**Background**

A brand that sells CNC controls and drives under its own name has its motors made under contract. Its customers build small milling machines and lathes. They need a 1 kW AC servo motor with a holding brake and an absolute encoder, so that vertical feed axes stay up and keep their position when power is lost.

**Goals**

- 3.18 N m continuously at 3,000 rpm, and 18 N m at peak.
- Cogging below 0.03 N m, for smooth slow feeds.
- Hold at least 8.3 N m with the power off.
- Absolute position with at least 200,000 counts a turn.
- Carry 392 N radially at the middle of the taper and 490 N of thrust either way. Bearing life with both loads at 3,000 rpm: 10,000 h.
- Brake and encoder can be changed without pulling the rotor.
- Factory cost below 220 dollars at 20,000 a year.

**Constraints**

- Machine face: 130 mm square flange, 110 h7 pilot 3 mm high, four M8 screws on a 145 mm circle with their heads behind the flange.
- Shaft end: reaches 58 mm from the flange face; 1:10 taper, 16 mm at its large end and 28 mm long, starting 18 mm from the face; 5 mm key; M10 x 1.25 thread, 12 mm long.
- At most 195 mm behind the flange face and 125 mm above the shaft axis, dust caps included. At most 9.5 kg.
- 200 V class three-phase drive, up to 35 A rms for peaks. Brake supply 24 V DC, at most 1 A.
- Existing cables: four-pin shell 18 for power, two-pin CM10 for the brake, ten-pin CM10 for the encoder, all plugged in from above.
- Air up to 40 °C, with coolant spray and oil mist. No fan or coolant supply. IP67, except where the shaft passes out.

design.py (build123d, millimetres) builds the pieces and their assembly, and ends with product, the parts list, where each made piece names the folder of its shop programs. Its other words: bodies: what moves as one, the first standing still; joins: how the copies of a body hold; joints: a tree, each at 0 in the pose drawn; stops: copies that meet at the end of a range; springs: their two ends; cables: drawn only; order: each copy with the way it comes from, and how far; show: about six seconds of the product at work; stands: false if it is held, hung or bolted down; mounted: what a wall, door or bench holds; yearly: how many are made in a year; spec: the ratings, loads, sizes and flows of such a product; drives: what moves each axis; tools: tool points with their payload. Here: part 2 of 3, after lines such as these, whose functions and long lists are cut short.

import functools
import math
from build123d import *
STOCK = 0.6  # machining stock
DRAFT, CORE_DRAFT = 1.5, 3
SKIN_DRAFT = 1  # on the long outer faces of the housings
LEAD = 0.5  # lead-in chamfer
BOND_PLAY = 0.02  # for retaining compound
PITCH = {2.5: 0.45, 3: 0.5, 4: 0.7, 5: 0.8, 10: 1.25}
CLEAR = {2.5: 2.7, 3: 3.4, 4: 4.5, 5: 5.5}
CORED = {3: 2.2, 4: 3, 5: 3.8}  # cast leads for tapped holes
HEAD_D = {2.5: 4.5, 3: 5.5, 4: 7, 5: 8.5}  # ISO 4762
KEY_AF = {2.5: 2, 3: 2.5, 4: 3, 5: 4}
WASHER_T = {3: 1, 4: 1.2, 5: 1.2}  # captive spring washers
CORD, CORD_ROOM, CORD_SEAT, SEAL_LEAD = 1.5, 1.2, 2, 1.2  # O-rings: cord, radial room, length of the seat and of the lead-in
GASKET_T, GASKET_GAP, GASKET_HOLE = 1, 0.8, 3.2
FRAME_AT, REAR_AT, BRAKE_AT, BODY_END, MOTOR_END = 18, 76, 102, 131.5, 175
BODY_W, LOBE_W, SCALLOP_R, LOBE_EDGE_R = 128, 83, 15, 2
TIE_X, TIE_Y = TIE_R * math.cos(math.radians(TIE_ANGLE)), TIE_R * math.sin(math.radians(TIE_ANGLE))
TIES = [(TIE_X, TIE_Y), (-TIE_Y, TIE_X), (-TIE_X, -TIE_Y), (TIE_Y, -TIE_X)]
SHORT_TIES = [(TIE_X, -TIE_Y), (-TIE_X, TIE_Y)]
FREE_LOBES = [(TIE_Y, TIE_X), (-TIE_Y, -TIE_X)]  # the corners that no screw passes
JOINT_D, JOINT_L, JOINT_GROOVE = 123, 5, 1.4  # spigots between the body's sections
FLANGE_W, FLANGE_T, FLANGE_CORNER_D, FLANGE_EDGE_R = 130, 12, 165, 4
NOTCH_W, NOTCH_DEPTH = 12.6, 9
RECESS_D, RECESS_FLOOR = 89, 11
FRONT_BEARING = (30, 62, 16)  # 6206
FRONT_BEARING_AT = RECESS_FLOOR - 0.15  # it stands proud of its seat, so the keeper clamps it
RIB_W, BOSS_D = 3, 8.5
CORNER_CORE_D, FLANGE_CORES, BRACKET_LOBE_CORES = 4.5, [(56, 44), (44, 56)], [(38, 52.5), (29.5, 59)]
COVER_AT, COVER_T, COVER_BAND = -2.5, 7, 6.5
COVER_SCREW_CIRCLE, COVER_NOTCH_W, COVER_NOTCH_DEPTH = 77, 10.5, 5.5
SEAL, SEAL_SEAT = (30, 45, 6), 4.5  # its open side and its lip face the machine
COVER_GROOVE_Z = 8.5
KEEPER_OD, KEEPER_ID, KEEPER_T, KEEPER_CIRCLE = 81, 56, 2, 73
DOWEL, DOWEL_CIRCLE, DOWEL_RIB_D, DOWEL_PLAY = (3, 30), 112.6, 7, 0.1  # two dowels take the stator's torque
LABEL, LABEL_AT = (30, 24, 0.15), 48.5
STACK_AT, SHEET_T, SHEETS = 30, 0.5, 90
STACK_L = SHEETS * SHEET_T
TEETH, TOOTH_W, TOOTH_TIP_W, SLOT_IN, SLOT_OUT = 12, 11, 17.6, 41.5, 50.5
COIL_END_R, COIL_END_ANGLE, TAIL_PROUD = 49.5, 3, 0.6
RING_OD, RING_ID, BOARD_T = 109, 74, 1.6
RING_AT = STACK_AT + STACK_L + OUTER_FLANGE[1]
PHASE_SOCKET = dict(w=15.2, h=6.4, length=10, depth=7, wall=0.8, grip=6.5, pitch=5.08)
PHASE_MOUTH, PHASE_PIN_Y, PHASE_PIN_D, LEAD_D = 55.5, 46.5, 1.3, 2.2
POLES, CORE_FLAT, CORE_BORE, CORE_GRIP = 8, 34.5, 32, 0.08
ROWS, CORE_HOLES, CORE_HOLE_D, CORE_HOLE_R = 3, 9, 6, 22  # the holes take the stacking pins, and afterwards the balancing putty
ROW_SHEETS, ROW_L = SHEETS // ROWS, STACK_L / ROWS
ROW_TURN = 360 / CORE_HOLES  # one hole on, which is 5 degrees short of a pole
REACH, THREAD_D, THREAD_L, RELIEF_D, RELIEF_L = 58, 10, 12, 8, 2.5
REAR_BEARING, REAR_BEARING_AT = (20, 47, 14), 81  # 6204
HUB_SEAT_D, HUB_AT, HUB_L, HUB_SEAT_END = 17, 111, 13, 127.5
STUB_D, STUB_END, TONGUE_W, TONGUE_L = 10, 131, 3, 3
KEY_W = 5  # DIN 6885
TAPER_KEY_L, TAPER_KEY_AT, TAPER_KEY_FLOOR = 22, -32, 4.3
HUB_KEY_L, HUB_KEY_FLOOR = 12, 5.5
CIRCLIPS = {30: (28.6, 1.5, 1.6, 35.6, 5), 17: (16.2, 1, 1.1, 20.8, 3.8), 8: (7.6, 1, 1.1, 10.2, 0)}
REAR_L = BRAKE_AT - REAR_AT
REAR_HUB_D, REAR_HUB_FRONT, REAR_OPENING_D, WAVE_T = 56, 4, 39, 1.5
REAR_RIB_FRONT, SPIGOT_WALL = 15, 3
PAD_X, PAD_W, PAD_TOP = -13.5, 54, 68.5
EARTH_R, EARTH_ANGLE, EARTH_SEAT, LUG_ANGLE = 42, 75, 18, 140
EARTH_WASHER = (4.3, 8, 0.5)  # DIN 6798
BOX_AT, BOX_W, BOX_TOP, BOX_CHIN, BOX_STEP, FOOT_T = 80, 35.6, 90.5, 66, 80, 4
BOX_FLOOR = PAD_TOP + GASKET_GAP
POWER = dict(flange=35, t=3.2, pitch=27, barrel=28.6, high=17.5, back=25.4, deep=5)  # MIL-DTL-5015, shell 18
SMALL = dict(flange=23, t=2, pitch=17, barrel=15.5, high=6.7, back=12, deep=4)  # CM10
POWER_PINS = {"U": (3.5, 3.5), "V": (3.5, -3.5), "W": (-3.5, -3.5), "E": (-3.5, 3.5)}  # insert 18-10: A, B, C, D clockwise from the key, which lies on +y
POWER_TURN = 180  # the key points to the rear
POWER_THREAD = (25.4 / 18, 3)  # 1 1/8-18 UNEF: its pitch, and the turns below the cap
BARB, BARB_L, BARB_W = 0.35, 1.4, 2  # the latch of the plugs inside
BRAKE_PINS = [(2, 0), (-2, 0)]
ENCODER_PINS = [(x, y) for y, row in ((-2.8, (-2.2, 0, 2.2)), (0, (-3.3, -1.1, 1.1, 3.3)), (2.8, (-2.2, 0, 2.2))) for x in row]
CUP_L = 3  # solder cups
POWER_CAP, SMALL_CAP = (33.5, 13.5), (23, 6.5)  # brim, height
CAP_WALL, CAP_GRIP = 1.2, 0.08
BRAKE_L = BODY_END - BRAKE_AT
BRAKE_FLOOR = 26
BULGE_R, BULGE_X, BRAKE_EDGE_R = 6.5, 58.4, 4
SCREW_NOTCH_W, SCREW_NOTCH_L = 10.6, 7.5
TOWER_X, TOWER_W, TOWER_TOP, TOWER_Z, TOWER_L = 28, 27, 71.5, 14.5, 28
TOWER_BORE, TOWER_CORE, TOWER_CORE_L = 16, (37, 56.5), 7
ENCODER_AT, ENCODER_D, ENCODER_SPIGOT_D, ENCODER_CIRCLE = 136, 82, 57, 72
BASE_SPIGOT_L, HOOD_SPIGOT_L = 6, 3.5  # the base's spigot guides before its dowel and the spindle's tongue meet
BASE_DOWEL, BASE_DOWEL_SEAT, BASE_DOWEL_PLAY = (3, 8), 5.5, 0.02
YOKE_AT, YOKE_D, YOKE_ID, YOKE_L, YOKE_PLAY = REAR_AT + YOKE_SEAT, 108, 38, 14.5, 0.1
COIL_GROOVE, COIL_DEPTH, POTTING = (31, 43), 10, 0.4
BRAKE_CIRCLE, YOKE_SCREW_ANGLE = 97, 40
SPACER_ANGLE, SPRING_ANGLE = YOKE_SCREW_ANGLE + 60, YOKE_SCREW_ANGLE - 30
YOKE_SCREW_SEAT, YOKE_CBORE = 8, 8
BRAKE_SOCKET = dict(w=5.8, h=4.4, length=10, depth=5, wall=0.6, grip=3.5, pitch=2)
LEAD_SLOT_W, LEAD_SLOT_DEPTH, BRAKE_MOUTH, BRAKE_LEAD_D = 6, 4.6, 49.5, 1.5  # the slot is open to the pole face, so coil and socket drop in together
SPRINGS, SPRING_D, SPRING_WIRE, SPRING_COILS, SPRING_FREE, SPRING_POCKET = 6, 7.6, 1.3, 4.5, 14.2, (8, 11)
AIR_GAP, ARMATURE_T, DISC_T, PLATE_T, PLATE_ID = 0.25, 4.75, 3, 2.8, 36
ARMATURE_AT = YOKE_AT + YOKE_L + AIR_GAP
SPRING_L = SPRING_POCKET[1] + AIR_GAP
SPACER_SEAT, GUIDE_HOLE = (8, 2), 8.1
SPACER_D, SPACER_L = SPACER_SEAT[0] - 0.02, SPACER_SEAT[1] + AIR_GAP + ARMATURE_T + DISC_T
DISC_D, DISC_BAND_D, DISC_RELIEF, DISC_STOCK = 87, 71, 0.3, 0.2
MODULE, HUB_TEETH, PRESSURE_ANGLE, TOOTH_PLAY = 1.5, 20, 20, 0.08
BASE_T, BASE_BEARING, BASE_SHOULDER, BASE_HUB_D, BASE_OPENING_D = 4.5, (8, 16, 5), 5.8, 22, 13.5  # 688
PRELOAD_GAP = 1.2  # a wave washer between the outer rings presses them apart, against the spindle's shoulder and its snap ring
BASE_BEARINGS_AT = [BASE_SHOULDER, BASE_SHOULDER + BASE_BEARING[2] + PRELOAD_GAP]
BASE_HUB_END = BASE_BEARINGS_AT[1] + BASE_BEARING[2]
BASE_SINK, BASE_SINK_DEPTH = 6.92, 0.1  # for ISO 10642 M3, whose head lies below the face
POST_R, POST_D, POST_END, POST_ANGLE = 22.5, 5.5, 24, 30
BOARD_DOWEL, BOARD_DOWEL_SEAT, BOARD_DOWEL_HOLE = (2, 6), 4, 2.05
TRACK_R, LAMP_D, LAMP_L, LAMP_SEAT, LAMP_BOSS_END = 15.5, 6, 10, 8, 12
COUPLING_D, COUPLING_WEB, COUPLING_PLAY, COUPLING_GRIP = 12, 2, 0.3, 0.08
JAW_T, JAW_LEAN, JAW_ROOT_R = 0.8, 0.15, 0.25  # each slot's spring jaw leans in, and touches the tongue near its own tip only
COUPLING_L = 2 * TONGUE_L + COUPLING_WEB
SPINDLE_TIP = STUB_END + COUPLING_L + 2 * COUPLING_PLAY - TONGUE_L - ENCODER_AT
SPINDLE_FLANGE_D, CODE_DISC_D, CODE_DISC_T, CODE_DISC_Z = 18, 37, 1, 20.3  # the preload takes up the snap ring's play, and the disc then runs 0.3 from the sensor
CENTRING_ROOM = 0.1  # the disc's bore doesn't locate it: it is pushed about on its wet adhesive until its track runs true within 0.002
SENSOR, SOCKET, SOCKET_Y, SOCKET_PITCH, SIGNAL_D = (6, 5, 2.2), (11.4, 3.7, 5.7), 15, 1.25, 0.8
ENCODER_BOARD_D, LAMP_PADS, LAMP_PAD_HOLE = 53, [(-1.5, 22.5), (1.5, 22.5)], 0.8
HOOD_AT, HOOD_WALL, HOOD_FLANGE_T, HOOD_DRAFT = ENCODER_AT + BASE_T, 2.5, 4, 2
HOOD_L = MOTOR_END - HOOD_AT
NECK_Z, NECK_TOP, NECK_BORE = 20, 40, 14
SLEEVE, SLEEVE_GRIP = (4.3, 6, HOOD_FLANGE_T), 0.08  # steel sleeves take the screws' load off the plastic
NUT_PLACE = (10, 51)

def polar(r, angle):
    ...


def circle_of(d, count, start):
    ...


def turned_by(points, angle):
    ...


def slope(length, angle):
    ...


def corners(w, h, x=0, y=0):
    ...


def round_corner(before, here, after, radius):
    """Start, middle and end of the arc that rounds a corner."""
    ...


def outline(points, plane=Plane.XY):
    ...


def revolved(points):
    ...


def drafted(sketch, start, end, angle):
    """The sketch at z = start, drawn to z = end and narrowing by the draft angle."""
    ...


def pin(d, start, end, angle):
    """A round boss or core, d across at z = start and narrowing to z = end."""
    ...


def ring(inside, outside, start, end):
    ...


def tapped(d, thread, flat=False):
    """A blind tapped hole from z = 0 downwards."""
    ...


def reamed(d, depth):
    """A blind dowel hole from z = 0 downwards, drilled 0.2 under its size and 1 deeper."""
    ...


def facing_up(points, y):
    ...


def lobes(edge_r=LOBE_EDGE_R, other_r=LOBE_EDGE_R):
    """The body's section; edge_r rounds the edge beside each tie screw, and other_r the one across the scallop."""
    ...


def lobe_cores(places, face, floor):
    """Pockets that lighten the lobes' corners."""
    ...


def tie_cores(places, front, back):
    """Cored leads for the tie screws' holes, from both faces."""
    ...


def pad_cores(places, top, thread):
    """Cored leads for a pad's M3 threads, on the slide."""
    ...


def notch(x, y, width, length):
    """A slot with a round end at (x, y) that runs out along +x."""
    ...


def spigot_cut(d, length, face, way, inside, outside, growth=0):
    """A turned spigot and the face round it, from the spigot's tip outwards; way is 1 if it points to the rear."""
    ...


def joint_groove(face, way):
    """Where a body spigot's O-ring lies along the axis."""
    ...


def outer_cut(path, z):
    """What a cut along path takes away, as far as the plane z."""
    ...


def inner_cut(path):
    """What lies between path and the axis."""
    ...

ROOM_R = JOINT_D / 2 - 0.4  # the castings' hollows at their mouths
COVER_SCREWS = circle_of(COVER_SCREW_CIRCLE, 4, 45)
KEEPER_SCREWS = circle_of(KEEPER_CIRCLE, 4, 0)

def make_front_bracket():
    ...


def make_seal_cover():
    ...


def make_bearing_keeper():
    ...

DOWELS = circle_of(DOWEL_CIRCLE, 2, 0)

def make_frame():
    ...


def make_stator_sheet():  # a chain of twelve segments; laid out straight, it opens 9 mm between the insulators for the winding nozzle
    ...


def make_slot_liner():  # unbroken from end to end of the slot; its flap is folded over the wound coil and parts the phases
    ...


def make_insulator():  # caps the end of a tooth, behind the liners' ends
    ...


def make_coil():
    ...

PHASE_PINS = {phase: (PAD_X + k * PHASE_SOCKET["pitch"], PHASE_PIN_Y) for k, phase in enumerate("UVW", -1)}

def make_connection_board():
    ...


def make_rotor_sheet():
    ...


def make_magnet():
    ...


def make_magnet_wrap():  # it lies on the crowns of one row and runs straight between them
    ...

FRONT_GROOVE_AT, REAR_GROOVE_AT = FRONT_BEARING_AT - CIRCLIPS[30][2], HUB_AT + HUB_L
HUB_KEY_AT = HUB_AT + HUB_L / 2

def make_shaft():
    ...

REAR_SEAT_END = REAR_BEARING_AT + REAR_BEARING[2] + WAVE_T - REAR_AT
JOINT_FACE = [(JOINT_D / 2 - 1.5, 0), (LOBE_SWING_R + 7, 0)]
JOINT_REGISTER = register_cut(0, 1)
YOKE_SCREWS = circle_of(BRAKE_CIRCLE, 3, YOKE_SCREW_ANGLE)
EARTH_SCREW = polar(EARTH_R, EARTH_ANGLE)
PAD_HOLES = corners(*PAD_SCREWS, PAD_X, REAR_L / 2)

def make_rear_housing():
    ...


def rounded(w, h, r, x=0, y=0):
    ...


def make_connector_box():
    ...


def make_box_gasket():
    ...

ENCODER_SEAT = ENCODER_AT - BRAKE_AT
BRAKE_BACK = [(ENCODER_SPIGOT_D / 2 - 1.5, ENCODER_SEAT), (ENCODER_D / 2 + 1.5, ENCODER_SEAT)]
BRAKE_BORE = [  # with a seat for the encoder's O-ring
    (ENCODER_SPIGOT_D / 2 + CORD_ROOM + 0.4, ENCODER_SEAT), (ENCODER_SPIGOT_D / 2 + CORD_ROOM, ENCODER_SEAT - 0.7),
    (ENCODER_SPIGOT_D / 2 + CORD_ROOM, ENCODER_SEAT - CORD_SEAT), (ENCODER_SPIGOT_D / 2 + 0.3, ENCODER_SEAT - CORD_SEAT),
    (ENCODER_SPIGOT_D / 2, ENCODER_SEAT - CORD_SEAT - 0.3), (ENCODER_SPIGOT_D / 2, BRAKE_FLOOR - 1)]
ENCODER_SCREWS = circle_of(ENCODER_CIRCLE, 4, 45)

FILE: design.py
BASE_SCREWS, BASE_DOWEL_PLACE = circle_of(ENCODER_CIRCLE, 2, 0), polar(ENCODER_CIRCLE / 2, 270)
ENCODER_THREAD, BASE_THREAD, TOWER_THREAD = 7.5, 6.5, 6.5
TOWER_HOLES = corners(SMALL["pitch"], SMALL["pitch"], TOWER_X, TOWER_Z)


def tower_core():
    """The slide's core under the brake receptacle."""
    return pin(TOWER_BORE, 0, -TOWER_TOP / 2 + 8, 2).moved(facing_up([(TOWER_X, TOWER_Z)], TOWER_TOP + STOCK + 0.5)[0])


def screw_notches():
    """Room for the heads of the rear housing's two screws."""
    x, y, r = TIE_X, -TIE_Y, SCREW_NOTCH_W / 2
    corner = [(x - r, y + r, r), (x - r, y - 3 * r), (x + 3 * r, y - 3 * r), (x + 3 * r, y + r)]
    return [drafted(outline(turned_by(corner, angle)), -STOCK, SCREW_NOTCH_L, CORE_DRAFT) for angle in (0, 180)]


@functools.cache
def brake_housing_blank():
    with BuildPart() as part:
        add(drafted(outline(lobes(BULGE_R, BRAKE_EDGE_R)), -STOCK, BRAKE_L, SKIN_DRAFT))
        with Locations([turned_by([(BULGE_X, LOBE_W / 2 - BULGE_R - 0.1)], 90 * k)[0] for k in range(4)]):
            add(pin(2 * BULGE_R, -STOCK, BRAKE_L, SKIN_DRAFT))
        foot, top = BODY_W / 2 - 6, TOWER_TOP + STOCK + 0.3
        add(drafted(rounded(TOWER_W, top - foot, 1.5, TOWER_X - 0.1, (top + foot) / 2), -STOCK, TOWER_L, SKIN_DRAFT))
        add(pin(ENCODER_D + 1.5, BRAKE_L - 1, ENCODER_SEAT + STOCK, CORE_DRAFT))
    return part.part


def brake_room():
    bore = ENCODER_SPIGOT_D / 2 - 0.4
    return inner_cut([(ROOM_R, -STOCK), (ROOM_R - 1, BRAKE_FLOOR, 2), (bore, BRAKE_FLOOR), (bore - 0.5, ENCODER_SEAT + STOCK)])


@functools.cache
def brake_housing_casting():
    with BuildPart() as part:
        add(brake_housing_blank())
        add(brake_room(), mode=Mode.SUBTRACT)
        with Locations(ENCODER_SCREWS + BASE_SCREWS + [BASE_DOWEL_PLACE]):
            add(pin(BOSS_D + 0.5, BRAKE_FLOOR + 1, BRAKE_FLOOR - 2, 5))
        for places, d in ((ENCODER_SCREWS, 4), (BASE_SCREWS + [BASE_DOWEL_PLACE], 3)):
            with Locations(places):
                add(pin(CORED[d], ENCODER_SEAT + STOCK, BRAKE_L - 1, 2), mode=Mode.SUBTRACT)
        add(screw_notches(), mode=Mode.SUBTRACT)
        add(lobe_cores(FREE_LOBES[1:], -STOCK, BRAKE_L - 3), mode=Mode.SUBTRACT)
        add(tie_cores(TIES, -STOCK, BRAKE_L), mode=Mode.SUBTRACT)
        add(lobe_cores(SHORT_TIES, SCREW_NOTCH_L, BRAKE_L - 3), mode=Mode.SUBTRACT)
        add(tower_core(), mode=Mode.SUBTRACT)
        add(pad_cores(TOWER_HOLES, TOWER_TOP, TOWER_THREAD), mode=Mode.SUBTRACT)
        with Locations(TOWER_CORE):
            for face, way in ((-STOCK, 1), (BRAKE_L, -1)):
                add(pin(CORNER_CORE_D, face, face + way * TOWER_CORE_L, CORE_DRAFT), mode=Mode.SUBTRACT)
    return part.part


def make_brake_housing():
    with BuildPart() as part:
        add(brake_housing_casting())
        add(outer_cut(JOINT_FACE, -2), mode=Mode.SUBTRACT)
        add(inner_cut(JOINT_REGISTER), mode=Mode.SUBTRACT)
        add(outer_cut(BRAKE_BACK, ENCODER_SEAT + 2), mode=Mode.SUBTRACT)
        add(inner_cut(BRAKE_BORE), mode=Mode.SUBTRACT)
        with Locations((0, TOWER_TOP, 0)):
            Box(BODY_W, BODY_W, BODY_W, align=(Align.CENTER, Align.MIN, Align.CENTER), mode=Mode.SUBTRACT)
        with Locations(TIES):
            Hole(CLEAR[5] / 2)
        with Locations([(x, y, ENCODER_SEAT) for x, y in ENCODER_SCREWS]):
            add(tapped(4, ENCODER_THREAD, flat=True), mode=Mode.SUBTRACT)
        with Locations([(x, y, ENCODER_SEAT) for x, y in BASE_SCREWS]):
            add(tapped(3, BASE_THREAD), mode=Mode.SUBTRACT)
        with Locations((*BASE_DOWEL_PLACE, ENCODER_SEAT)):
            add(reamed(BASE_DOWEL[0], BASE_DOWEL_SEAT), mode=Mode.SUBTRACT)
        with Locations(facing_up(TOWER_HOLES, TOWER_TOP)):
            add(tapped(3, TOWER_THREAD), mode=Mode.SUBTRACT)
    return part.part


SPACERS = circle_of(BRAKE_CIRCLE, 3, SPACER_ANGLE)
SPRING_SEATS = circle_of(BRAKE_CIRCLE, SPRINGS, SPRING_ANGLE)
LEAD_SLOT_Y = math.sqrt((sum(COIL_GROOVE) / 2) ** 2 - TOWER_X ** 2)  # the slot runs straight up from the groove to the receptacle
YOKE_R = (YOKE_D - YOKE_PLAY) / 2


def make_brake_yoke():
    with BuildPart() as part:
        add(ring(YOKE_ID, 2 * YOKE_R, 0, YOKE_L))
        chamfer(part.edges().filter_by(GeomType.CIRCLE), LEAD)
        add(ring(2 * COIL_GROOVE[0], 2 * COIL_GROOVE[1], YOKE_L - COIL_DEPTH, YOKE_L), mode=Mode.SUBTRACT)
        with Locations(Plane.XY.offset(YOKE_L)):
            with Locations(SPRING_SEATS):
                Hole(SPRING_POCKET[0] / 2, SPRING_POCKET[1])
            with Locations(YOKE_SCREWS):
                CounterBoreHole(CLEAR[4] / 2, YOKE_CBORE / 2, YOKE_L - YOKE_SCREW_SEAT)
            with Locations(SPACERS):
                CounterBoreHole(4 / 2, SPACER_SEAT[0] / 2, SPACER_SEAT[1])
            with Locations((TOWER_X, LEAD_SLOT_Y)):
                Box(LEAD_SLOT_W, YOKE_R, LEAD_SLOT_DEPTH, align=(Align.CENTER, Align.MIN, Align.MAX), mode=Mode.SUBTRACT)
    return part.part


def make_brake_coil():  # baked solid, taped, and potted in its groove
    with BuildPart() as part:
        add(ring(2 * (COIL_GROOVE[0] + POTTING), 2 * (COIL_GROOVE[1] - POTTING), 0, COIL_DEPTH - POTTING))
    return part.part


def make_brake_spring():
    with BuildPart() as part:
        add(ring(SPRING_D - 2 * SPRING_WIRE, SPRING_D, 0, SPRING_L))
    return part.part


def brake_rim():
    """The outline of armature and plate, with a notch through which each of the yoke's screws goes in."""
    with BuildSketch() as rim:
        Circle(YOKE_D / 2)
        with PolarLocations(0, len(YOKE_SCREWS), YOKE_SCREW_ANGLE):
            add(outline(notch(BRAKE_CIRCLE / 2, 0, YOKE_CBORE, 2 * YOKE_CBORE)), mode=Mode.SUBTRACT)
        fillet([v for v in rim.vertices() if math.hypot(v.X, v.Y) > YOKE_D / 2 - 0.1 and abs(v.Y) > 0.1], 2.5)
    return rim.sketch


def make_armature():
    with BuildPart() as part:
        extrude(brake_rim(), amount=ARMATURE_T, dir=(0, 0, 1))
        Hole(YOKE_ID / 2)
        with Locations(SPACERS):
            Hole(GUIDE_HOLE / 2)
    return part.part


def make_brake_plate():
    with BuildPart() as part:
        extrude(brake_rim(), amount=PLATE_T, dir=(0, 0, 1))
        Hole(PLATE_ID / 2)
        with Locations(SPACERS):
            Hole(CLEAR[4] / 2)
    return part.part


def involute_teeth(root, tip, thickness):
    """The hub's teeth between two radii, so thick on the pitch circle; a tooth lies on +x."""
    pitch_r = MODULE * HUB_TEETH / 2
    base = pitch_r * math.cos(math.radians(PRESSURE_ANGLE))

    def unrolled(r):
        angle = math.acos(min(base / r, 1))
        return math.tan(angle) - angle

    start = max(root, base)
    radii = [start + (tip - start) * k / 4 for k in range(5)]
    halves = [math.degrees(thickness / 2 / pitch_r + unrolled(pitch_r) - unrolled(r)) for r in radii]
    with BuildSketch() as teeth:
        with BuildLine():
            for k in range(HUB_TEETH):
                at, step = 360 * k / HUB_TEETH, 360 / HUB_TEETH
                for way in (-1, 1):
                    Spline([polar(r, at + way * h) for r, h in zip(radii, halves)])
                    if root < base:
                        Line(polar(root, at + way * halves[0]), polar(start, at + way * halves[0]))
                ThreePointArc(polar(tip, at - halves[-1]), polar(tip, at), polar(tip, at + halves[-1]))
                ThreePointArc(polar(root, at + halves[0]), polar(root, at + step / 2), polar(root, at + step - halves[0]))
        make_face()
    return teeth.sketch


HUB_TIP_D = MODULE * (HUB_TEETH + 2)
HUB_KEYWAY_TO = HUB_SEAT_D / 2 + 2.3  # DIN 6885


def make_brake_hub():
    with BuildPart() as part:
        extrude(involute_teeth(HUB_TIP_D / 2 - 2.25 * MODULE, HUB_TIP_D / 2, math.pi * MODULE / 2), amount=HUB_L, dir=(0, 0, 1))
        inside, outside = HUB_SEAT_D / 2, HUB_TIP_D / 2 - LEAD
        add(revolved([
            (inside + LEAD, 0), (outside, 0), (outside + 1, 1), (outside + 1, HUB_L - 1), (outside, HUB_L),
            (inside + LEAD, HUB_L), (inside, HUB_L - LEAD), (inside, LEAD)]), mode=Mode.INTERSECT)
        Box(HUB_KEYWAY_TO, KEY_W, 3 * HUB_L, align=(Align.MIN, Align.CENTER, Align.CENTER), mode=Mode.SUBTRACT)
    return part.part


def disc_lead_in():
    """The chamfer on the front of the disc's teeth, which finds the hub."""
    return pin(HUB_TIP_D - 2 * MODULE + 2 * DISC_RELIEF, 0, DISC_T / 2, 45)


def friction_disc_blank():
    front, back = -DISC_STOCK, DISC_T + DISC_STOCK
    with BuildPart() as part:
        add(pin(DISC_D, front, back, 1))
        extrude(involute_teeth(HUB_TIP_D / 2 - 1.55 * MODULE, HUB_TIP_D / 2 + 0.3, math.pi * MODULE / 2 + TOOTH_PLAY), amount=back, both=True, mode=Mode.SUBTRACT)
        # Only the outer band rubs
        for face, floor in ((front, DISC_RELIEF), (back, DISC_T - DISC_RELIEF)):
            add(pin(DISC_BAND_D + 2 * DISC_STOCK, face, floor, 45), mode=Mode.SUBTRACT)
        add(disc_lead_in(), mode=Mode.SUBTRACT)
    return part.part


def make_friction_disc():  # faced to its thickness, which sets the air gap
    with BuildPart() as part:
        add(friction_disc_blank())
        add(pin(DISC_D + 1, 0, DISC_T, 0), mode=Mode.INTERSECT)
    return part.part


# ---------------------------------------------------------------- encoder

BASE_FRONT = [
    *spigot_cut(ENCODER_SPIGOT_D, BASE_SPIGOT_L, 0, -1, ENCODER_SPIGOT_D / 2 - SPIGOT_WALL - 1.5, ENCODER_D / 2 - 0.3),
    (ENCODER_D / 2, 0.3), (ENCODER_D / 2, BASE_T + 1)]
BASE_BACK = spigot_cut(ENCODER_SPIGOT_D, HOOD_SPIGOT_L, BASE_T, 1, POST_R + POST_D / 2 + 1.5, ENCODER_D / 2 + 1.5)
BASE_BORE_R = (BASE_BEARING[1] + BOND_PLAY) / 2
BASE_BORE = [(BASE_BORE_R + 0.3, BASE_HUB_END), (BASE_BORE_R, BASE_HUB_END - 0.3), (BASE_BORE_R, BASE_SHOULDER), (BASE_OPENING_D / 2 - 0.5, BASE_SHOULDER)]
POSTS, DOWEL_POSTS = circle_of(2 * POST_R, 3, POST_ANGLE), circle_of(2 * POST_R, 2, 0)
LAMP = polar(TRACK_R, 90)
POST_THREAD = 6


@functools.cache
def encoder_base_casting():
    rim, out, hub, seat = ENCODER_D / 2 + 0.7, ENCODER_SPIGOT_D / 2 + 0.7, BASE_HUB_D / 2, BASE_BEARING[1] / 2 - 0.4
    inside, front, back = ENCODER_SPIGOT_D / 2 - SPIGOT_WALL, -BASE_SPIGOT_L - STOCK, BASE_T + HOOD_SPIGOT_L + STOCK
    with BuildPart() as part:
        add(revolved([
            (rim, BASE_T + STOCK), (rim - 0.3, -STOCK), (out, -STOCK), (out - 0.3, front), (inside, front), (inside - 0.4, 0, 1),
            (BASE_OPENING_D / 2 - 0.2, 0), (BASE_OPENING_D / 2 + 0.2, BASE_SHOULDER + STOCK), (seat - 0.4, BASE_SHOULDER + STOCK), (seat, BASE_HUB_END),
            (hub, BASE_HUB_END), (hub + 0.7, BASE_T, 1), (inside - 0.4, BASE_T, 1), (inside, back - STOCK), (out - 0.3, back - STOCK), (out, BASE_T + STOCK)]))
        for places, start in ((POSTS, POST_ANGLE), (DOWEL_POSTS, 0)):
            with PolarLocations(POST_R, len(places), start):
                add(pin(POST_D + 1.4, BASE_T - 1, POST_END + STOCK, 1.8))
        with Locations(LAMP):
            add(pin(LAMP_D + 4.5, BASE_T - 1, LAMP_BOSS_END, CORE_DRAFT))
            add(pin(LAMP_D - 1, LAMP_BOSS_END, LAMP_SEAT + STOCK, CORE_DRAFT), mode=Mode.SUBTRACT)
    return part.part


def make_encoder_base():
    with BuildPart() as part:
        add(encoder_base_casting())
        add(revolved([*BASE_FRONT, (ENCODER_D / 2 + 2, BASE_T + 1), (ENCODER_D / 2 + 2, -BASE_SPIGOT_L - 2), (BASE_FRONT[0][0], -BASE_SPIGOT_L - 2)]), mode=Mode.SUBTRACT)
        add(outer_cut(BASE_BACK, POST_END), mode=Mode.SUBTRACT)
        add(inner_cut(BASE_BORE), mode=Mode.SUBTRACT)
        split(bisect_by=Plane.XY.offset(POST_END), keep=Keep.BOTTOM)
        with Locations(ENCODER_SCREWS):
            Hole(CLEAR[4] / 2)
        with Locations([(x, y, POST_END) for x, y in POSTS]):
            add(tapped(2.5, POST_THREAD), mode=Mode.SUBTRACT)
        with Locations([(x, y, POST_END) for x, y in DOWEL_POSTS]):
            add(reamed(BOARD_DOWEL[0], BOARD_DOWEL_SEAT), mode=Mode.SUBTRACT)
        with Locations([(x, y, BASE_T) for x, y in BASE_SCREWS]):
            CounterSinkHole(CLEAR[3] / 2, BASE_SINK / 2, counter_sink_angle=90)
        with Locations(BASE_DOWEL_PLACE):
            Hole((BASE_DOWEL[0] + BASE_DOWEL_PLAY) / 2)
        with Locations((*LAMP, LAMP_BOSS_END)):
            Hole(LAMP_D / 2 + 0.05, LAMP_BOSS_END - LAMP_SEAT)
    return part.part


SPINDLE_D = BASE_BEARING[0] - BOND_PLAY
SPINDLE_END = CODE_DISC_Z + CODE_DISC_T + 0.5
SPINDLE_GROOVE_AT = BASE_SHOULDER - CIRCLIPS[8][2]
SPINDLE_FRONT = [
    (SPINDLE_D / 2 - LEAD, SPINDLE_TIP), (SPINDLE_D / 2, SPINDLE_TIP + LEAD), (SPINDLE_D / 2, BASE_HUB_END), (SPINDLE_D / 2 + 1, BASE_HUB_END),
    (SPINDLE_D / 2 + 1, BASE_HUB_END + 1.5), (SPINDLE_FLANGE_D / 2, BASE_HUB_END + 1.5), (SPINDLE_FLANGE_D / 2, CODE_DISC_Z)]
SPINDLE_BACK = [(SPINDLE_D / 2 - 0.3, SPINDLE_END), (SPINDLE_D / 2, SPINDLE_END - 0.3), (SPINDLE_D / 2, CODE_DISC_Z)]


def make_encoder_spindle():
    with BuildPart() as part:
        add(revolved([(0, SPINDLE_TIP), *SPINDLE_FRONT, *SPINDLE_BACK[::-1], (0, SPINDLE_END)]))
        add(ring(CIRCLIPS[8][0], SPINDLE_D + 1, SPINDLE_GROOVE_AT, BASE_SHOULDER), mode=Mode.SUBTRACT)
        # Tongue for the coupling, chamfered to find its slot
        half, root = TONGUE_W / 2, SPINDLE_TIP + TONGUE_L
        flat = [(half - LEAD, SPINDLE_TIP), (half, SPINDLE_TIP + LEAD), (half, root), (SPINDLE_D, root), (SPINDLE_D, SPINDLE_TIP)]
        for way in (-1, 1):
            extrude(outline([(way * y, z) for y, z in flat], Plane.YZ), amount=SPINDLE_D, both=True, mode=Mode.SUBTRACT)
    return part.part


def make_coupling():  # Oldham disc; a spring jaw holds each tongue against a solid flank, so it slides lightly and has no backlash
    end, floor, half = COUPLING_L / 2, COUPLING_WEB / 2, (TONGUE_W - COUPLING_GRIP) / 2
    mouth, root = [(half + 0.3, end), (half, end - LEAD)], half + JAW_LEAN
    slot = [*mouth, (root, floor, JAW_ROOT_R), (-half, floor), *((-x, z) for x, z in mouth[::-1])]
    behind_jaw = [(half + JAW_T - JAW_LEAN / 2, end), (root + JAW_T, floor, JAW_ROOT_R), (COUPLING_D, floor), (COUPLING_D, end)]
    with BuildPart() as part:
        for way, plane in ((1, Plane.YZ), (-1, Plane.XZ)):
            add(pin(COUPLING_D, 0, way * end, 1))
            for cut in (slot, behind_jaw):
                extrude(outline([(x, way * z, *r) for x, z, *r in cut], plane), amount=COUPLING_D, both=True, mode=Mode.SUBTRACT)
    return part.part


def make_code_disc():
    with BuildPart() as part:
        add(ring(BASE_BEARING[0] + CENTRING_ROOM, CODE_DISC_D, 0, CODE_DISC_T))
    return part.part

def make_lamp():
    with BuildPart() as part:
        add(revolved([(0, 0), (LAMP_D / 2, 0), (LAMP_D / 2, LAMP_L, 2), (0, LAMP_L)]))
    return part.part


def make_block(size):
    with BuildPart() as part:
        Box(*size, align=(Align.CENTER, Align.CENTER, Align.MIN))
    return part.part


def make_encoder_board():
    with BuildPart() as part:
        add(pin(ENCODER_BOARD_D, 0, BOARD_T, 0))
        with Locations(POSTS):
            Hole(CLEAR[2.5] / 2)
        with Locations(DOWEL_POSTS):
            Hole(BOARD_DOWEL_HOLE / 2)
        with Locations(LAMP_PADS):
            Hole(LAMP_PAD_HOLE / 2)
    return part.part


NECK_HOLES = corners(SMALL["pitch"], SMALL["pitch"], 0, NECK_Z)
NECK_PILOT_D, NECK_PILOT_L = 2.3, 11  # for thread-forming screws


def neck_core():
    return pin(NECK_BORE, 1, -NECK_TOP / 2, 1).moved(facing_up([(0, NECK_Z)], NECK_TOP)[0])


def hood_room():
    r, seat = ENCODER_SPIGOT_D / 2 + 0.1, ENCODER_SPIGOT_D / 2 + CORD_ROOM
    return revolved([
        (0, 0), (seat + 0.4, 0), (seat, 0.6), (seat - 0.03, CORD_SEAT), (r + 0.05, CORD_SEAT),
        (r - slope(HOOD_L - HOOD_WALL - CORD_SEAT, HOOD_DRAFT), HOOD_L - HOOD_WALL, 1.5), (0, HOOD_L - HOOD_WALL)])


def make_encoder_cover():
    r = ENCODER_SPIGOT_D / 2 + HOOD_WALL
    with BuildPart() as part:
        add(revolved([
            (0, 0), (ENCODER_D / 2, 0), (ENCODER_D / 2 - 0.15, HOOD_FLANGE_T, 0.8), (r, HOOD_FLANGE_T, 1),
            (r - slope(HOOD_L - HOOD_FLANGE_T, HOOD_DRAFT), HOOD_L, 4), (0, HOOD_L)]))
        # Neck for the receptacle, with four screw bosses
        with Locations(facing_up([(0, NECK_Z)], NECK_TOP)):
            add(pin(NECK_BORE + 2 * HOOD_WALL + 0.6, -NECK_TOP / 2, 0, 1))
        with Locations(facing_up(NECK_HOLES, NECK_TOP)):
            add(pin(6.8, -NECK_TOP / 2, 0, 1))
            add(pin(NECK_PILOT_D + 0.1, 0, -NECK_PILOT_L, 0.5), mode=Mode.SUBTRACT)
        add(hood_room(), mode=Mode.SUBTRACT)
        add(neck_core(), mode=Mode.SUBTRACT)
        with Locations(ENCODER_SCREWS):
            add(pin(SLEEVE[1] - SLEEVE_GRIP, HOOD_FLANGE_T, 0, 0), mode=Mode.SUBTRACT)
    return part.part


# ---------------------------------------------------------------- bought parts

def make_screw(d, length, washer=0):
    """ISO 4762; with a captive washer the origin lies under the washer."""
    r, head, tip = d / 2, HEAD_D[d] / 2, washer - length
    under = [(r, 0), (head + 0.2, 0), (head + 0.2, washer - 0.2), (head - 0.3, washer)] if washer else [(r, 0)]
    with BuildPart() as part:
        add(revolved([
            (0, tip), (r - 0.12 * d, tip), (r, tip + 0.12 * d), *under,
            (head, washer), (head, washer + 0.9 * d), (head - 0.1 * d, washer + d), (0, washer + d)]))
        with BuildSketch(Plane.XY.offset(washer + d)):
            RegularPolygon(KEY_AF[d] / 2, 6, major_radius=False)
        extrude(amount=-0.55 * d, mode=Mode.SUBTRACT)
    return part.part


def make_button_screw(d, length):
    """ISO 7380."""
    r, head, high = d / 2, 0.95 * d, 0.55 * d
    with BuildPart() as part:
        add(revolved([(0, -length), (r - 0.12 * d, -length), (r, 0.12 * d - length), (r, 0), (head, 0), (head, high, 0.48 * d), (0, high)]))
        with BuildSketch(Plane.XY.offset(high)):
            RegularPolygon((d + 1) / 4, 6, major_radius=False)
        extrude(amount=-0.35 * d, mode=Mode.SUBTRACT)
    return part.part


def make_countersunk_screw(d, length):
    """ISO 10642; the origin lies in the top of the head."""
    r, head = d / 2, 1.12 * d
    with BuildPart() as part:
        add(revolved([(0, -length), (r - 0.1 * d, -length), (r, 0.1 * d - length), (r, r - head), (head, 0), (0, 0)]))
        with BuildSketch():
            RegularPolygon((d + 1) / 4, 6, major_radius=False)
        extrude(amount=-0.4 * d, mode=Mode.SUBTRACT)
    return part.part


def make_tapping_screw(d=2.9, length=13, head=5.6, high=2.4):
    with BuildPart() as part:
        add(revolved([(0, -length), (d / 4, -length), (d / 2, d / 2 - length), (d / 2, 0), (head / 2, 0), (head / 2, high, 1.3), (0, high)]))
        with Locations((0, 0, high)):
            for angle in (0, 90):
                Box(d, d / 4, d, rotation=(0, 0, angle), mode=Mode.SUBTRACT)
    return part.part


def make_shaft_nut(af=16, high=8.4):
    with BuildPart() as part:
        with BuildSketch():
            RegularPolygon(af / 2, 6, major_radius=False)
        extrude(amount=high)
        bore, flat = THREAD_D / 2, af / 2
        add(revolved([(bore, 0), (flat, 0), (flat + 1.7, 1), (flat + 1.7, high - 1), (flat, high), (bore, high)]), mode=Mode.INTERSECT)
    return part.part


def make_dowel(d, length):
    """ISO 2338."""
    with BuildPart() as part:
        add(pin(d, 0, length, 0))
        chamfer(part.edges().filter_by(GeomType.CIRCLE), d / 10)
    return part.part


def make_ring(inside, outside, length):
    with BuildPart() as part:
        add(ring(inside, outside, 0, length))
    return part.part


def make_bearing_ring(size, outer):
    """One ring of a ball bearing; the balls go with the outer ring and run in the inner ring's groove."""
    bore, outside, width = size
    split_r = bore / 2 + 0.16 * (outside - bore) + 0.02 * outer
    seat, edge = (outside / 2, -0.04 * width - 0.1) if outer else (bore / 2, 0.04 * width + 0.1)
    with BuildPart() as part:
        add(revolved([(split_r, 0), (seat + edge, 0), (seat, abs(edge)), (seat, width - abs(edge)), (seat + edge, width), (split_r, width),
                      (split_r, 0.6 * width), (split_r - 0.05 * width, width / 2), (split_r, 0.4 * width)]))
    return part.part


def make_wave_washer(inside, outside, room, t, waves, bite=0.2):
    """Sits on z = 0, and stands higher than its room by the bite."""
    rise, count = (room + bite - t) / 2, 8 * waves
    rims = [
        Edge.make_spline([Vector(*polar(d / 2, 360 * k / count), rise + polar(rise, 360 * waves * k / count)[0]) for k in range(count)], periodic=True)
        for d in (inside, outside)]
    with BuildPart() as part:
        add(Solid.extrude(Face.make_surface_from_curves(*rims), (0, 0, t)))
    return part.part


def make_o_ring(seat_d):
    with BuildPart() as part:
        Torus((seat_d + CORD_ROOM) / 2, CORD / 2)
    return part.part


def make_lip_seal():
    """z = 0 is its closed back."""
    r, outside, width = SEAL[0] / 2, SEAL[1] / 2, SEAL[2]
    with BuildPart() as part:
        add(revolved([
            (r + 1, 0), (outside - 0.4, 0), (outside, 0.6), (outside, width - 0.6), (outside - 0.3, width), (outside - 1.5, width), (outside - 1.5, 1.8),
            (r + 2.2, 1.8), (r + 2.2, width - 1), (r + 0.6, width - 1), (r - 0.15, width - 2.2), (r + 1, 2)]))
    return part.part


def make_circlip(d):
    groove, t, _, outside, lug = CIRCLIPS[d]
    with BuildPart() as part:
        add(ring(groove, outside, 0, t))
        if lug:
            with Locations([turned_by([(0, (groove + lug) / 2 + 0.05)], way * math.degrees((d / 8 + lug) / (groove + lug)))[0] for way in (-1, 1)]):
                add(ring(0.4 * lug, lug - 0.1, 0, t))
        Box(d / 8, d, 3 * t, align=(Align.CENTER, Align.MIN, Align.CENTER), mode=Mode.SUBTRACT)
    return part.part


def make_key(length):
    with BuildPart() as part:
        with BuildSketch():
            SlotOverall(length, KEY_W, rotation=90)
        extrude(amount=KEY_W)
    return part.part


LUG_T, LUG_L, LUG_D = 0.8, 13, 3.6


def make_earth_lug():
    with BuildPart() as part:
        add(ring(4.3, 8, 0, LUG_T))
        with Locations((LUG_L / 2 + 1.5, 0, 0)):
            Box(LUG_L - 3, 3.4, LUG_T, align=(Align.CENTER, Align.CENTER, Align.MIN))
        with Locations((LUG_L - 2.5, 0, LUG_D / 2)):
            Cylinder(LUG_D / 2, 5, rotation=(0, 90, 0))
    return part.part


def make_receptacle(size, pins, pin_d, thread=(0, 0)):
    """A square-flange box receptacle; z = 0 is the underside of its flange."""
    top = size["t"] + size["high"]
    with BuildPart() as part:
        with BuildSketch():
            RectangleRounded(size["flange"], size["flange"], (size["flange"] - size["pitch"]) / 2)
            with Locations(corners(size["pitch"], size["pitch"])):
                Circle(GASKET_HOLE / 2, mode=Mode.SUBTRACT)
        extrude(amount=size["t"])
        r = size["barrel"] / 2
        add(revolved([
            (0, -size["deep"]), (size["back"] / 2, -size["deep"]), (size["back"] / 2, 1), (r, 1),
            (r, top - LEAD), (r - LEAD, top), (0.84 * r, top), (0.84 * r, size["t"]), (0, size["t"])]))
        pitch, turns = thread
        for z in (size["t"] + (k + 0.8) * pitch for k in range(turns)):
            add(revolved([(r, z - 0.4 * pitch), (r, z + 0.4 * pitch), (r - 0.55 * pitch, z)]), mode=Mode.SUBTRACT)
        with Locations((0, 0.84 * r, size["t"])):
            Box(r / 6, r / 6, size["high"] - 1, align=(Align.CENTER, Align.CENTER, Align.MIN))  # the key that clocks the plug
        with Locations(pins):
            add(pin(pin_d, -size["deep"] - CUP_L, size["t"] + 0.7 * size["high"], 0))
    return part.part


def make_receptacle_gasket(size):
    with BuildPart() as part:
        with BuildSketch():
            RectangleRounded(size["flange"], size["flange"], (size["flange"] - size["pitch"]) / 2)
            Circle(size["back"] / 2 + 0.3, mode=Mode.SUBTRACT)
            with Locations(corners(size["pitch"], size["pitch"])):
                Circle(GASKET_HOLE / 2, mode=Mode.SUBTRACT)
        extrude(amount=GASKET_T)
    return part.part


def plug_section(size, play):
    """One corner is cut off, so that the plug goes in one way only."""
    x, y, key = size["w"] / 2 - size["wall"] - play, size["h"] / 2 - size["wall"] - play, size["h"] / 5
    return outline([(-x, -y), (x, -y), (x, y - key), (x - key, y), (-x, y)])


def make_socket(size, tails=()):
    """z = 0 is its mouth; it lies on its +y side, where its tails are soldered in."""
    with BuildPart() as part:
        Box(size["w"], size["h"], size["length"], align=(Align.CENTER, Align.CENTER, Align.MAX))
        extrude(plug_section(size, 0), amount=size["depth"], dir=(0, 0, -1), mode=Mode.SUBTRACT)
        with Locations((0, -size["h"] / 2, -size["depth"] / 2)):  # the window for the latch
            Box(BARB_W + 0.4, size["h"], BARB_L + 0.1, mode=Mode.SUBTRACT)
        for place in facing_up(tails, size["h"] / 2):
            add(pin(PHASE_PIN_D, 0, BOARD_T + TAIL_PROUD, 0).moved(place))
    return part.part


def make_plug(size):
    """z = 0 is its socket's mouth."""
    y, z = size["wall"] - size["h"] / 2, (BARB_L - size["depth"]) / 2
    with BuildPart() as part:
        extrude(plug_section(size, 0.05).moved(Location((0, 0, -size["depth"]))), amount=size["depth"] + size["grip"], dir=(0, 0, 1))
        extrude(outline([(y + 0.1, z), (y - BARB, z), (y + 0.1, z - BARB_L)], Plane.YZ), amount=BARB_W / 2, both=True)
    return part.part


def make_cap(size, cap):
    """A dust cap; z = 0 is the receptacle's mouth."""
    r, (brim, high) = (size["barrel"] - CAP_GRIP) / 2, cap
    with BuildPart() as part:
        add(revolved([
            (0, 0), (r, 0), (r, CAP_WALL - high), (r + CAP_WALL, CAP_WALL - high),
            (r + CAP_WALL, 0), (brim / 2, 0, 0.4), (brim / 2, CAP_WALL, 0.4), (0, CAP_WALL)]))
    return part.part


# ---------------------------------------------------------------- assembly

AXIS_HEIGHT = FLANGE_W / 2
MOTOR = Location(Plane((0, 0, AXIS_HEIGHT), x_dir=(-1, 0, 0), z_dir=(0, 1, 0)))
FLIP = Location((0, 0, 0), (180, 0, 0))


def at(station, x=0, y=0, angle=0):
    return MOTOR * Location((x, y, station), (0, 0, angle))


def upright(station, x, y):
    return MOTOR * facing_up([(x, station)], y)[0]


def point(x, y, station):
    return [round(v, 2) for v in at(station, x, y).position]


TOOTH_ANGLES = [360 * k / TEETH for k in range(TEETH)]
POWER_Y, BRAKE_Y, ENCODER_Y = BOX_TOP + GASKET_GAP, TOWER_TOP + GASKET_GAP, NECK_TOP + GASKET_GAP
GASKET_SINK = (GASKET_T - GASKET_GAP) / 2
TOWER_AT, NECK_AT = BRAKE_AT + TOWER_Z, HOOD_AT + NECK_Z
ENCODER_BOARD_AT = ENCODER_AT + POST_END
ROW_PLACES = [at(STACK_AT + k * ROW_L, angle=k * ROW_TURN) for k in range(ROWS)]
PHASE_AT, BRAKE_PLUG_AT = RING_AT + BOARD_T + PHASE_SOCKET["h"] / 2, YOKE_AT + YOKE_L - LEAD_SLOT_DEPTH + BRAKE_SOCKET["h"] / 2
SPACER_AT = YOKE_AT + YOKE_L - SPACER_SEAT[1]
PLATE_AT = SPACER_AT + SPACER_L
LUG_AT = REAR_AT + EARTH_SEAT - EARTH_WASHER[2]  # the washer lies under the lug, and bites it and the casting
WASHER = (10.5, 22, 1.6)  # JIS B 1256

if __name__ == "__main__":
    stator_sheet, rotor_sheet, insulator, coil, magnet = make_stator_sheet(), make_rotor_sheet(), make_insulator(), make_coil(), make_magnet()
    liner, wrap = make_slot_liner(), make_magnet_wrap()
    spring, spacer = make_brake_spring(), make_ring(4.3, SPACER_D, SPACER_L)
    bracket_screw, short_screw, tie_screw = (make_screw(5, length, WASHER_T[5]) for length in (20, 40, 70))
    cover_screw, encoder_screw, connector_screw = make_screw(4, 16, WASHER_T[4]), make_screw(4, 16, WASHER_T[4]), make_screw(3, 10, WASHER_T[3])
    dowel, board_dowel, sleeve = make_dowel(*DOWEL), make_dowel(*BOARD_DOWEL), make_ring(*SLEEVE)
    yoke_screw, board_screw, base_screw = make_screw(4, 16), make_screw(2.5, 6), make_countersunk_screw(3, 10)
    keeper_screw, plate_screw, small_screw, tapping_screw = make_screw(3, 10), make_button_screw(4, 20), make_button_screw(3, 8), make_tapping_screw()
    small_inner, small_outer = make_bearing_ring(BASE_BEARING, False), make_bearing_ring(BASE_BEARING, True)
    body_ring, encoder_ring = make_o_ring(JOINT_D - 2 * CORD_ROOM), make_o_ring(ENCODER_SPIGOT_D)
    small_gasket, small_cap = make_receptacle_gasket(SMALL), make_cap(SMALL, SMALL_CAP)
    assembly = Compound(children=[
        at(0) * make_front_bracket(),  # Front bracket-1
        at(COVER_AT) * make_seal_cover(),  # Seal cover-1
        at(COVER_AT + SEAL_SEAT + SEAL[2]) * FLIP * make_lip_seal(),  # Lip seal-1
        at(COVER_AT + COVER_GROOVE_Z + CORD_SEAT / 2) * make_o_ring(RECESS_D - 2 * CORD_ROOM),  # Cover O-ring-1
        *[at(COVER_AT + COVER_NOTCH_DEPTH, x, y) * FLIP * cover_screw for x, y in COVER_SCREWS],  # Cover screw
        at(FRONT_BEARING_AT - KEEPER_T) * make_bearing_keeper(),  # Bearing keeper-1
        *[at(FRONT_BEARING_AT - KEEPER_T, x, y) * FLIP * keeper_screw for x, y in KEEPER_SCREWS],  # Keeper screw
        at(FRONT_BEARING_AT) * make_bearing_ring(FRONT_BEARING, True),  # Front bearing outer ring-1
        at(FRONT_BEARING_AT) * make_bearing_ring(FRONT_BEARING, False),  # Front bearing inner ring-1
        at(FRONT_BEARING_AT - CIRCLIPS[30][1]) * make_circlip(30),  # Front circlip-1
        *[at(NOTCH_DEPTH, x, y) * FLIP * bracket_screw for x, y in TIES],  # Bracket screw
        at(FRAME_AT) * make_frame(),  # Frame-1
        *[at(FRAME_AT - JOINT_L, x, y) * dowel for x, y in DOWELS],  # Stator dowel
        at(LABEL_AT, BODY_W / 2) * Location((0, 0, 0), (0, 90, 0)) * make_block(LABEL),  # Label-1
        *[at(STACK_AT + k * SHEET_T) * stator_sheet for k in range(SHEETS)],  # Stator sheet
        *[at(STACK_AT + STACK_L / 2, angle=angle) * liner for angle in TOOTH_ANGLES],  # Slot liner
        *[at(STACK_AT + STACK_L / 2, angle=angle) * FLIP * liner for angle in TOOTH_ANGLES],  # Slot liner
        *[at(STACK_AT, angle=angle) * FLIP * insulator for angle in TOOTH_ANGLES],  # Insulator
        *[at(STACK_AT + STACK_L, angle=angle) * insulator for angle in TOOTH_ANGLES],  # Insulator
        *[at(STACK_AT + STACK_L / 2, angle=angle) * coil for angle in TOOTH_ANGLES],  # Stator coil
        at(RING_AT) * make_connection_board(),  # Connection board-1
        upright(PHASE_AT, PAD_X, PHASE_MOUTH) * make_socket(PHASE_SOCKET, [(x - PAD_X, y - PHASE_MOUTH) for x, y in PHASE_PINS.values()]),  # Phase socket-1
        upright(PHASE_AT, PAD_X, PHASE_MOUTH) * make_plug(PHASE_SOCKET),  # Phase plug-1
        at(0) * make_shaft(),  # Shaft-1
        at(TAPER_KEY_AT, 0, -TAPER_KEY_FLOOR) * Location((0, 0, 0), (90, 0, 0)) * make_key(TAPER_KEY_L),  # Taper key-1
        *[row * Location((0, 0, k * SHEET_T)) * rotor_sheet for row in ROW_PLACES for k in range(ROW_SHEETS)],  # Rotor sheet
        *[row * Location((0, 0, 0), (0, 0, 360 * k / POLES)) * magnet for row in ROW_PLACES for k in range(POLES)],  # Rotor magnet
        *[row * wrap for row in ROW_PLACES],  # Magnet wrap
        at(REAR_BEARING_AT) * make_bearing_ring(REAR_BEARING, True),  # Rear bearing outer ring-1
        at(REAR_BEARING_AT) * make_bearing_ring(REAR_BEARING, False),  # Rear bearing inner ring-1
        at(REAR_AT + REAR_SEAT_END) * FLIP * make_wave_washer(REAR_OPENING_D + 2, REAR_BEARING[1] - 1, WAVE_T, t=0.5, waves=4),  # Wave washer-1
        at(REAR_AT) * make_rear_housing(),  # Rear housing-1
        *[at(station) * body_ring for station in (sum(joint_groove(*joint)) / 2 for joint in ((FRAME_AT, -1), (REAR_AT, 1), (BRAKE_AT, 1)))],  # Body O-ring
        *[at(BRAKE_AT, x, y) * short_screw for x, y in SHORT_TIES],  # Rear screw
        at(LUG_AT, *EARTH_SCREW) * make_ring(*EARTH_WASHER),  # Earth washer-1
        at(LUG_AT, *EARTH_SCREW, LUG_ANGLE) * FLIP * make_earth_lug(),  # Earth lug-1
        at(LUG_AT - LUG_T, *EARTH_SCREW) * FLIP * make_button_screw(4, 6),  # Earth screw-1
        upright(REAR_AT + REAR_L / 2, PAD_X, PAD_TOP - GASKET_SINK) * make_box_gasket(),  # Box gasket-1
        upright(REAR_AT + REAR_L / 2, PAD_X, BOX_FLOOR) * make_connector_box(),  # Connector box-1
        *[upright(REAR_AT + z, x, BOX_FLOOR + FOOT_T) * connector_screw for x, z in PAD_HOLES],  # Connector screw
        upright(BOX_AT, PAD_X, BOX_TOP - GASKET_SINK) * make_receptacle_gasket(POWER),  # Power gasket-1
        upright(BOX_AT, PAD_X, POWER_Y) * Location((0, 0, 0), (0, 0, POWER_TURN)) * make_receptacle(POWER, list(POWER_PINS.values()), 2.4, POWER_THREAD),  # Power receptacle-1
        *[upright(z, x, POWER_Y + POWER["t"]) * connector_screw for x, z in corners(POWER["pitch"], POWER["pitch"], PAD_X, BOX_AT)],  # Connector screw
        upright(BOX_AT, PAD_X, POWER_Y + POWER["t"] + POWER["high"]) * make_cap(POWER, POWER_CAP),  # Power cap-1
        at(YOKE_AT) * make_brake_yoke(),  # Brake yoke-1
        at(YOKE_AT + YOKE_L - COIL_DEPTH) * make_brake_coil(),  # Brake coil-1
        upright(BRAKE_PLUG_AT, TOWER_X, BRAKE_MOUTH) * make_socket(BRAKE_SOCKET),  # Brake socket-1
        upright(BRAKE_PLUG_AT, TOWER_X, BRAKE_MOUTH) * make_plug(BRAKE_SOCKET),  # Brake plug-1
        *[at(YOKE_AT + YOKE_SCREW_SEAT, x, y) * yoke_screw for x, y in YOKE_SCREWS],  # Yoke screw
        *[at(ARMATURE_AT - SPRING_L, x, y) * spring for x, y in SPRING_SEATS],  # Brake spring
        *[at(SPACER_AT, x, y) * spacer for x, y in SPACERS],  # Brake spacer
        at(ARMATURE_AT) * make_armature(),  # Brake armature-1
        at(HUB_KEY_AT, 0, -HUB_KEY_FLOOR) * Location((0, 0, 0), (90, 0, 0)) * make_key(HUB_KEY_L),  # Hub key-1
        at(HUB_AT, angle=-90) * make_brake_hub(),  # Brake hub-1
        at(REAR_GROOVE_AT) * make_circlip(17),  # Hub circlip-1
        at(ARMATURE_AT + ARMATURE_T, angle=-90) * make_friction_disc(),  # Friction disc-1
        at(PLATE_AT) * make_brake_plate(),  # Brake plate-1
        *[at(PLATE_AT + PLATE_T, x, y) * plate_screw for x, y in SPACERS],  # Plate screw
        at(BRAKE_AT) * make_brake_housing(),  # Brake housing-1
        *[at(BODY_END, x, y) * tie_screw for x, y in TIES],  # Tie screw
        upright(TOWER_AT, TOWER_X, TOWER_TOP - GASKET_SINK) * small_gasket,  # Small gasket-1
        upright(TOWER_AT, TOWER_X, BRAKE_Y) * make_receptacle(SMALL, BRAKE_PINS, 1.6),  # Brake receptacle-1
        *[upright(BRAKE_AT + z, x, BRAKE_Y + SMALL["t"]) * small_screw for x, z in TOWER_HOLES],  # Brake receptacle screw
        upright(TOWER_AT, TOWER_X, BRAKE_Y + SMALL["t"] + SMALL["high"]) * small_cap,  # Small cap-1
        at(STUB_END + COUPLING_PLAY + COUPLING_L / 2) * make_coupling(),  # Encoder coupling-1
        at(ENCODER_AT) * make_encoder_base(),  # Encoder base-1
        at(ENCODER_AT - BASE_DOWEL_SEAT, *BASE_DOWEL_PLACE) * make_dowel(*BASE_DOWEL),  # Base dowel-1
        *[at(HOOD_AT - BASE_SINK_DEPTH, x, y) * base_screw for x, y in BASE_SCREWS],  # Base screw
        *[at(station) * encoder_ring for station in (ENCODER_AT - CORD_SEAT / 2, HOOD_AT + CORD_SEAT / 2)],  # Encoder O-ring
        *[at(ENCODER_AT + z) * small_outer for z in BASE_BEARINGS_AT],  # Encoder bearing outer ring
        *[at(ENCODER_AT + z) * small_inner for z in BASE_BEARINGS_AT],  # Encoder bearing inner ring
        at(ENCODER_AT + BASE_BEARINGS_AT[1] - PRELOAD_GAP) * make_wave_washer(BASE_BEARING[1] - 3, BASE_BEARING[1] - 0.4, PRELOAD_GAP, t=0.15, waves=3),  # Preload washer-1
        at(ENCODER_AT) * make_encoder_spindle(),  # Encoder spindle-1
        at(ENCODER_AT + BASE_SHOULDER - CIRCLIPS[8][1]) * make_circlip(8),  # Spindle circlip-1
        at(ENCODER_AT + CODE_DISC_Z) * make_code_disc(),  # Code disc-1
        at(ENCODER_AT + LAMP_SEAT, *LAMP) * make_lamp(),  # Encoder lamp-1
        *[at(ENCODER_BOARD_AT - BOARD_DOWEL_SEAT, x, y) * board_dowel for x, y in DOWEL_POSTS],  # Board dowel
        at(ENCODER_BOARD_AT) * make_encoder_board(),  # Encoder board-1
        at(ENCODER_BOARD_AT, *LAMP) * FLIP * make_block(SENSOR),  # Encoder sensor-1
        at(ENCODER_BOARD_AT + BOARD_T, 0, SOCKET_Y) * make_block(SOCKET),  # Board socket-1
        *[at(ENCODER_BOARD_AT + BOARD_T, x, y) * board_screw for x, y in POSTS],  # Board screw
        at(HOOD_AT) * make_encoder_cover(),  # Encoder cover-1
        *[at(HOOD_AT, x, y) * sleeve for x, y in ENCODER_SCREWS],  # Cover sleeve
        *[at(HOOD_AT + HOOD_FLANGE_T, x, y) * encoder_screw for x, y in ENCODER_SCREWS],  # Encoder screw
        upright(NECK_AT, 0, NECK_TOP - GASKET_SINK) * small_gasket,  # Small gasket-2
        upright(NECK_AT, 0, ENCODER_Y) * make_receptacle(SMALL, ENCODER_PINS, 1),  # Encoder receptacle-1
        *[upright(HOOD_AT + z, x, ENCODER_Y + SMALL["t"]) * tapping_screw for x, z in NECK_HOLES],  # Encoder receptacle screw
        upright(NECK_AT, 0, ENCODER_Y + SMALL["t"] + SMALL["high"]) * small_cap,  # Small cap-2
        upright(NUT_PLACE[1], NUT_PLACE[0], BODY_W / 2) * make_ring(*WASHER),  # Shaft washer-1
        upright(NUT_PLACE[1], NUT_PLACE[0], BODY_W / 2 + WASHER[2]) * make_shaft_nut(),  # Shaft nut-1
    ])


def made(folder, material, finish, **more):
    return {"folder": folder, "material": material, "finish": finish, **more}


def bought(name, material, finish, grams, **more):
    return {"bought": name, "material": material, "finish": finish, "grams": grams, **more}


def sems(d, length, grams, washer="spring washer"):
    thread = {"male": True, "d": d, "pitch": PITCH[d], "from": [0, 0, 0], "to": [0, 0, WASHER_T[d] - length]}
    return bought(f"socket cap screw M{d}x{length} with captive {washer}", "stainless steel 304", "stainless steel", grams, threads=[thread])


def copies(name, count, first=1):
    return [f"{name}-{k}" for k in range(first, first + count)]


REAR, FRONT, UP, DOWN, LEFT = [0, 1, 0], [0, -1, 0], [0, 0, 1], [0, 0, -1], [-1, 0, 0]


def put(names, way=None, travel=30, **more):
    return {"put": [names] if isinstance(names, str) else names, **({"from": way, "travel": travel} if way else {}), **more}


def stacked(sheets):
    """Sheets are dropped over pins, and baked into one stack."""
    return [put(sheets[0]), *[put(name, REAR, 5) for name in sheets[1:]]]


BEND = 3.4  # a lead's bend radius, in diameters
LEAD_TURNS = (BODY_W / 2 + 2, POWER_Y - 12)  # heights between which the power leads lean over to their contacts
LOOP_X, LOOP_Y = 12, -10  # the slack over the encoder's board, which lets its cover lift clear of the plug
ENCODER_WIRING = {3: "red", 0: "black", 1: "blue", 2: "white", 6: "brown"}  # contacts for 5 V, 0 V, the data pair and the battery


def wire(d, finish, *turns):
    """A lead that runs straight between the (x, y, station) of its turns, and is bent round each."""
    places = [Vector(point(*p)) for p in turns]
    ways = [(b - a).normalized() for a, b in zip(places, places[1:])]
    stops = [(places[0], ways[0])]
    for k, (arrives, leaves) in enumerate(zip(ways, ways[1:])):
        stops += zip(round_corner(*places[k:k + 3], BEND * d), (arrives, (arrives + leaves).normalized(), leaves))
    stops.append((places[-1], ways[-1]))
    return {"d": d, "finish": finish, "through": [["housing", *([round(v, 2) for v in vector] for vector in stop)] for stop in stops]}


def into_cup(size, contact, x, y, station, turn):
    """The last turn, at the height named, and the solder cup of one contact of the receptacle at (x, y, station)."""
    return [(x + contact[0], high, station - contact[1]) for high in (turn, y - size["deep"] - CUP_L)]


def power_lead(contact, colour, *turns):
    """From its start, up through the window into the connector box."""
    (x, _, station), place = turns[-1], turned_by([POWER_PINS[contact]], POWER_TURN)[0]
    return wire(LEAD_D, f"{colour} plastic", *turns, (x, LEAD_TURNS[0], station), *into_cup(POWER, place, PAD_X, POWER_Y, BOX_AT, LEAD_TURNS[1]))


def phase_lead(phase, colour):
    """Its crimped contact runs through the plug, to the socket's pin."""
    return power_lead(phase, colour, (PHASE_PINS[phase][0], PHASE_MOUTH - PHASE_SOCKET["depth"], PHASE_AT))


def phase_pin(x, y):
    """The socket's pin, from its contact down to the board."""
    return wire(PHASE_PIN_D, "tin", (x, y, PHASE_AT), (x, y, RING_AT + BOARD_T))


def earth_lead():
    (x, y), station = EARTH_SCREW, LUG_AT - LUG_D / 2
    return power_lead("E", "green", *((x + dx, y + dy, station) for dx, dy in (polar(reach, LUG_ANGLE) for reach in (LUG_L, LUG_L + 5))))


def brake_way(contact):
    return TOWER_X + math.copysign(BRAKE_SOCKET["pitch"] / 2, contact[0])


def brake_lead(contact):
    x, top = brake_way(contact), BRAKE_MOUTH + BRAKE_SOCKET["grip"]
    cup = into_cup(SMALL, contact, TOWER_X, BRAKE_Y, TOWER_AT, BODY_W / 2 - 2)
    return wire(BRAKE_LEAD_D, "yellow plastic", (x, top, BRAKE_PLUG_AT), (x, top + 2, BRAKE_PLUG_AT), *cup)
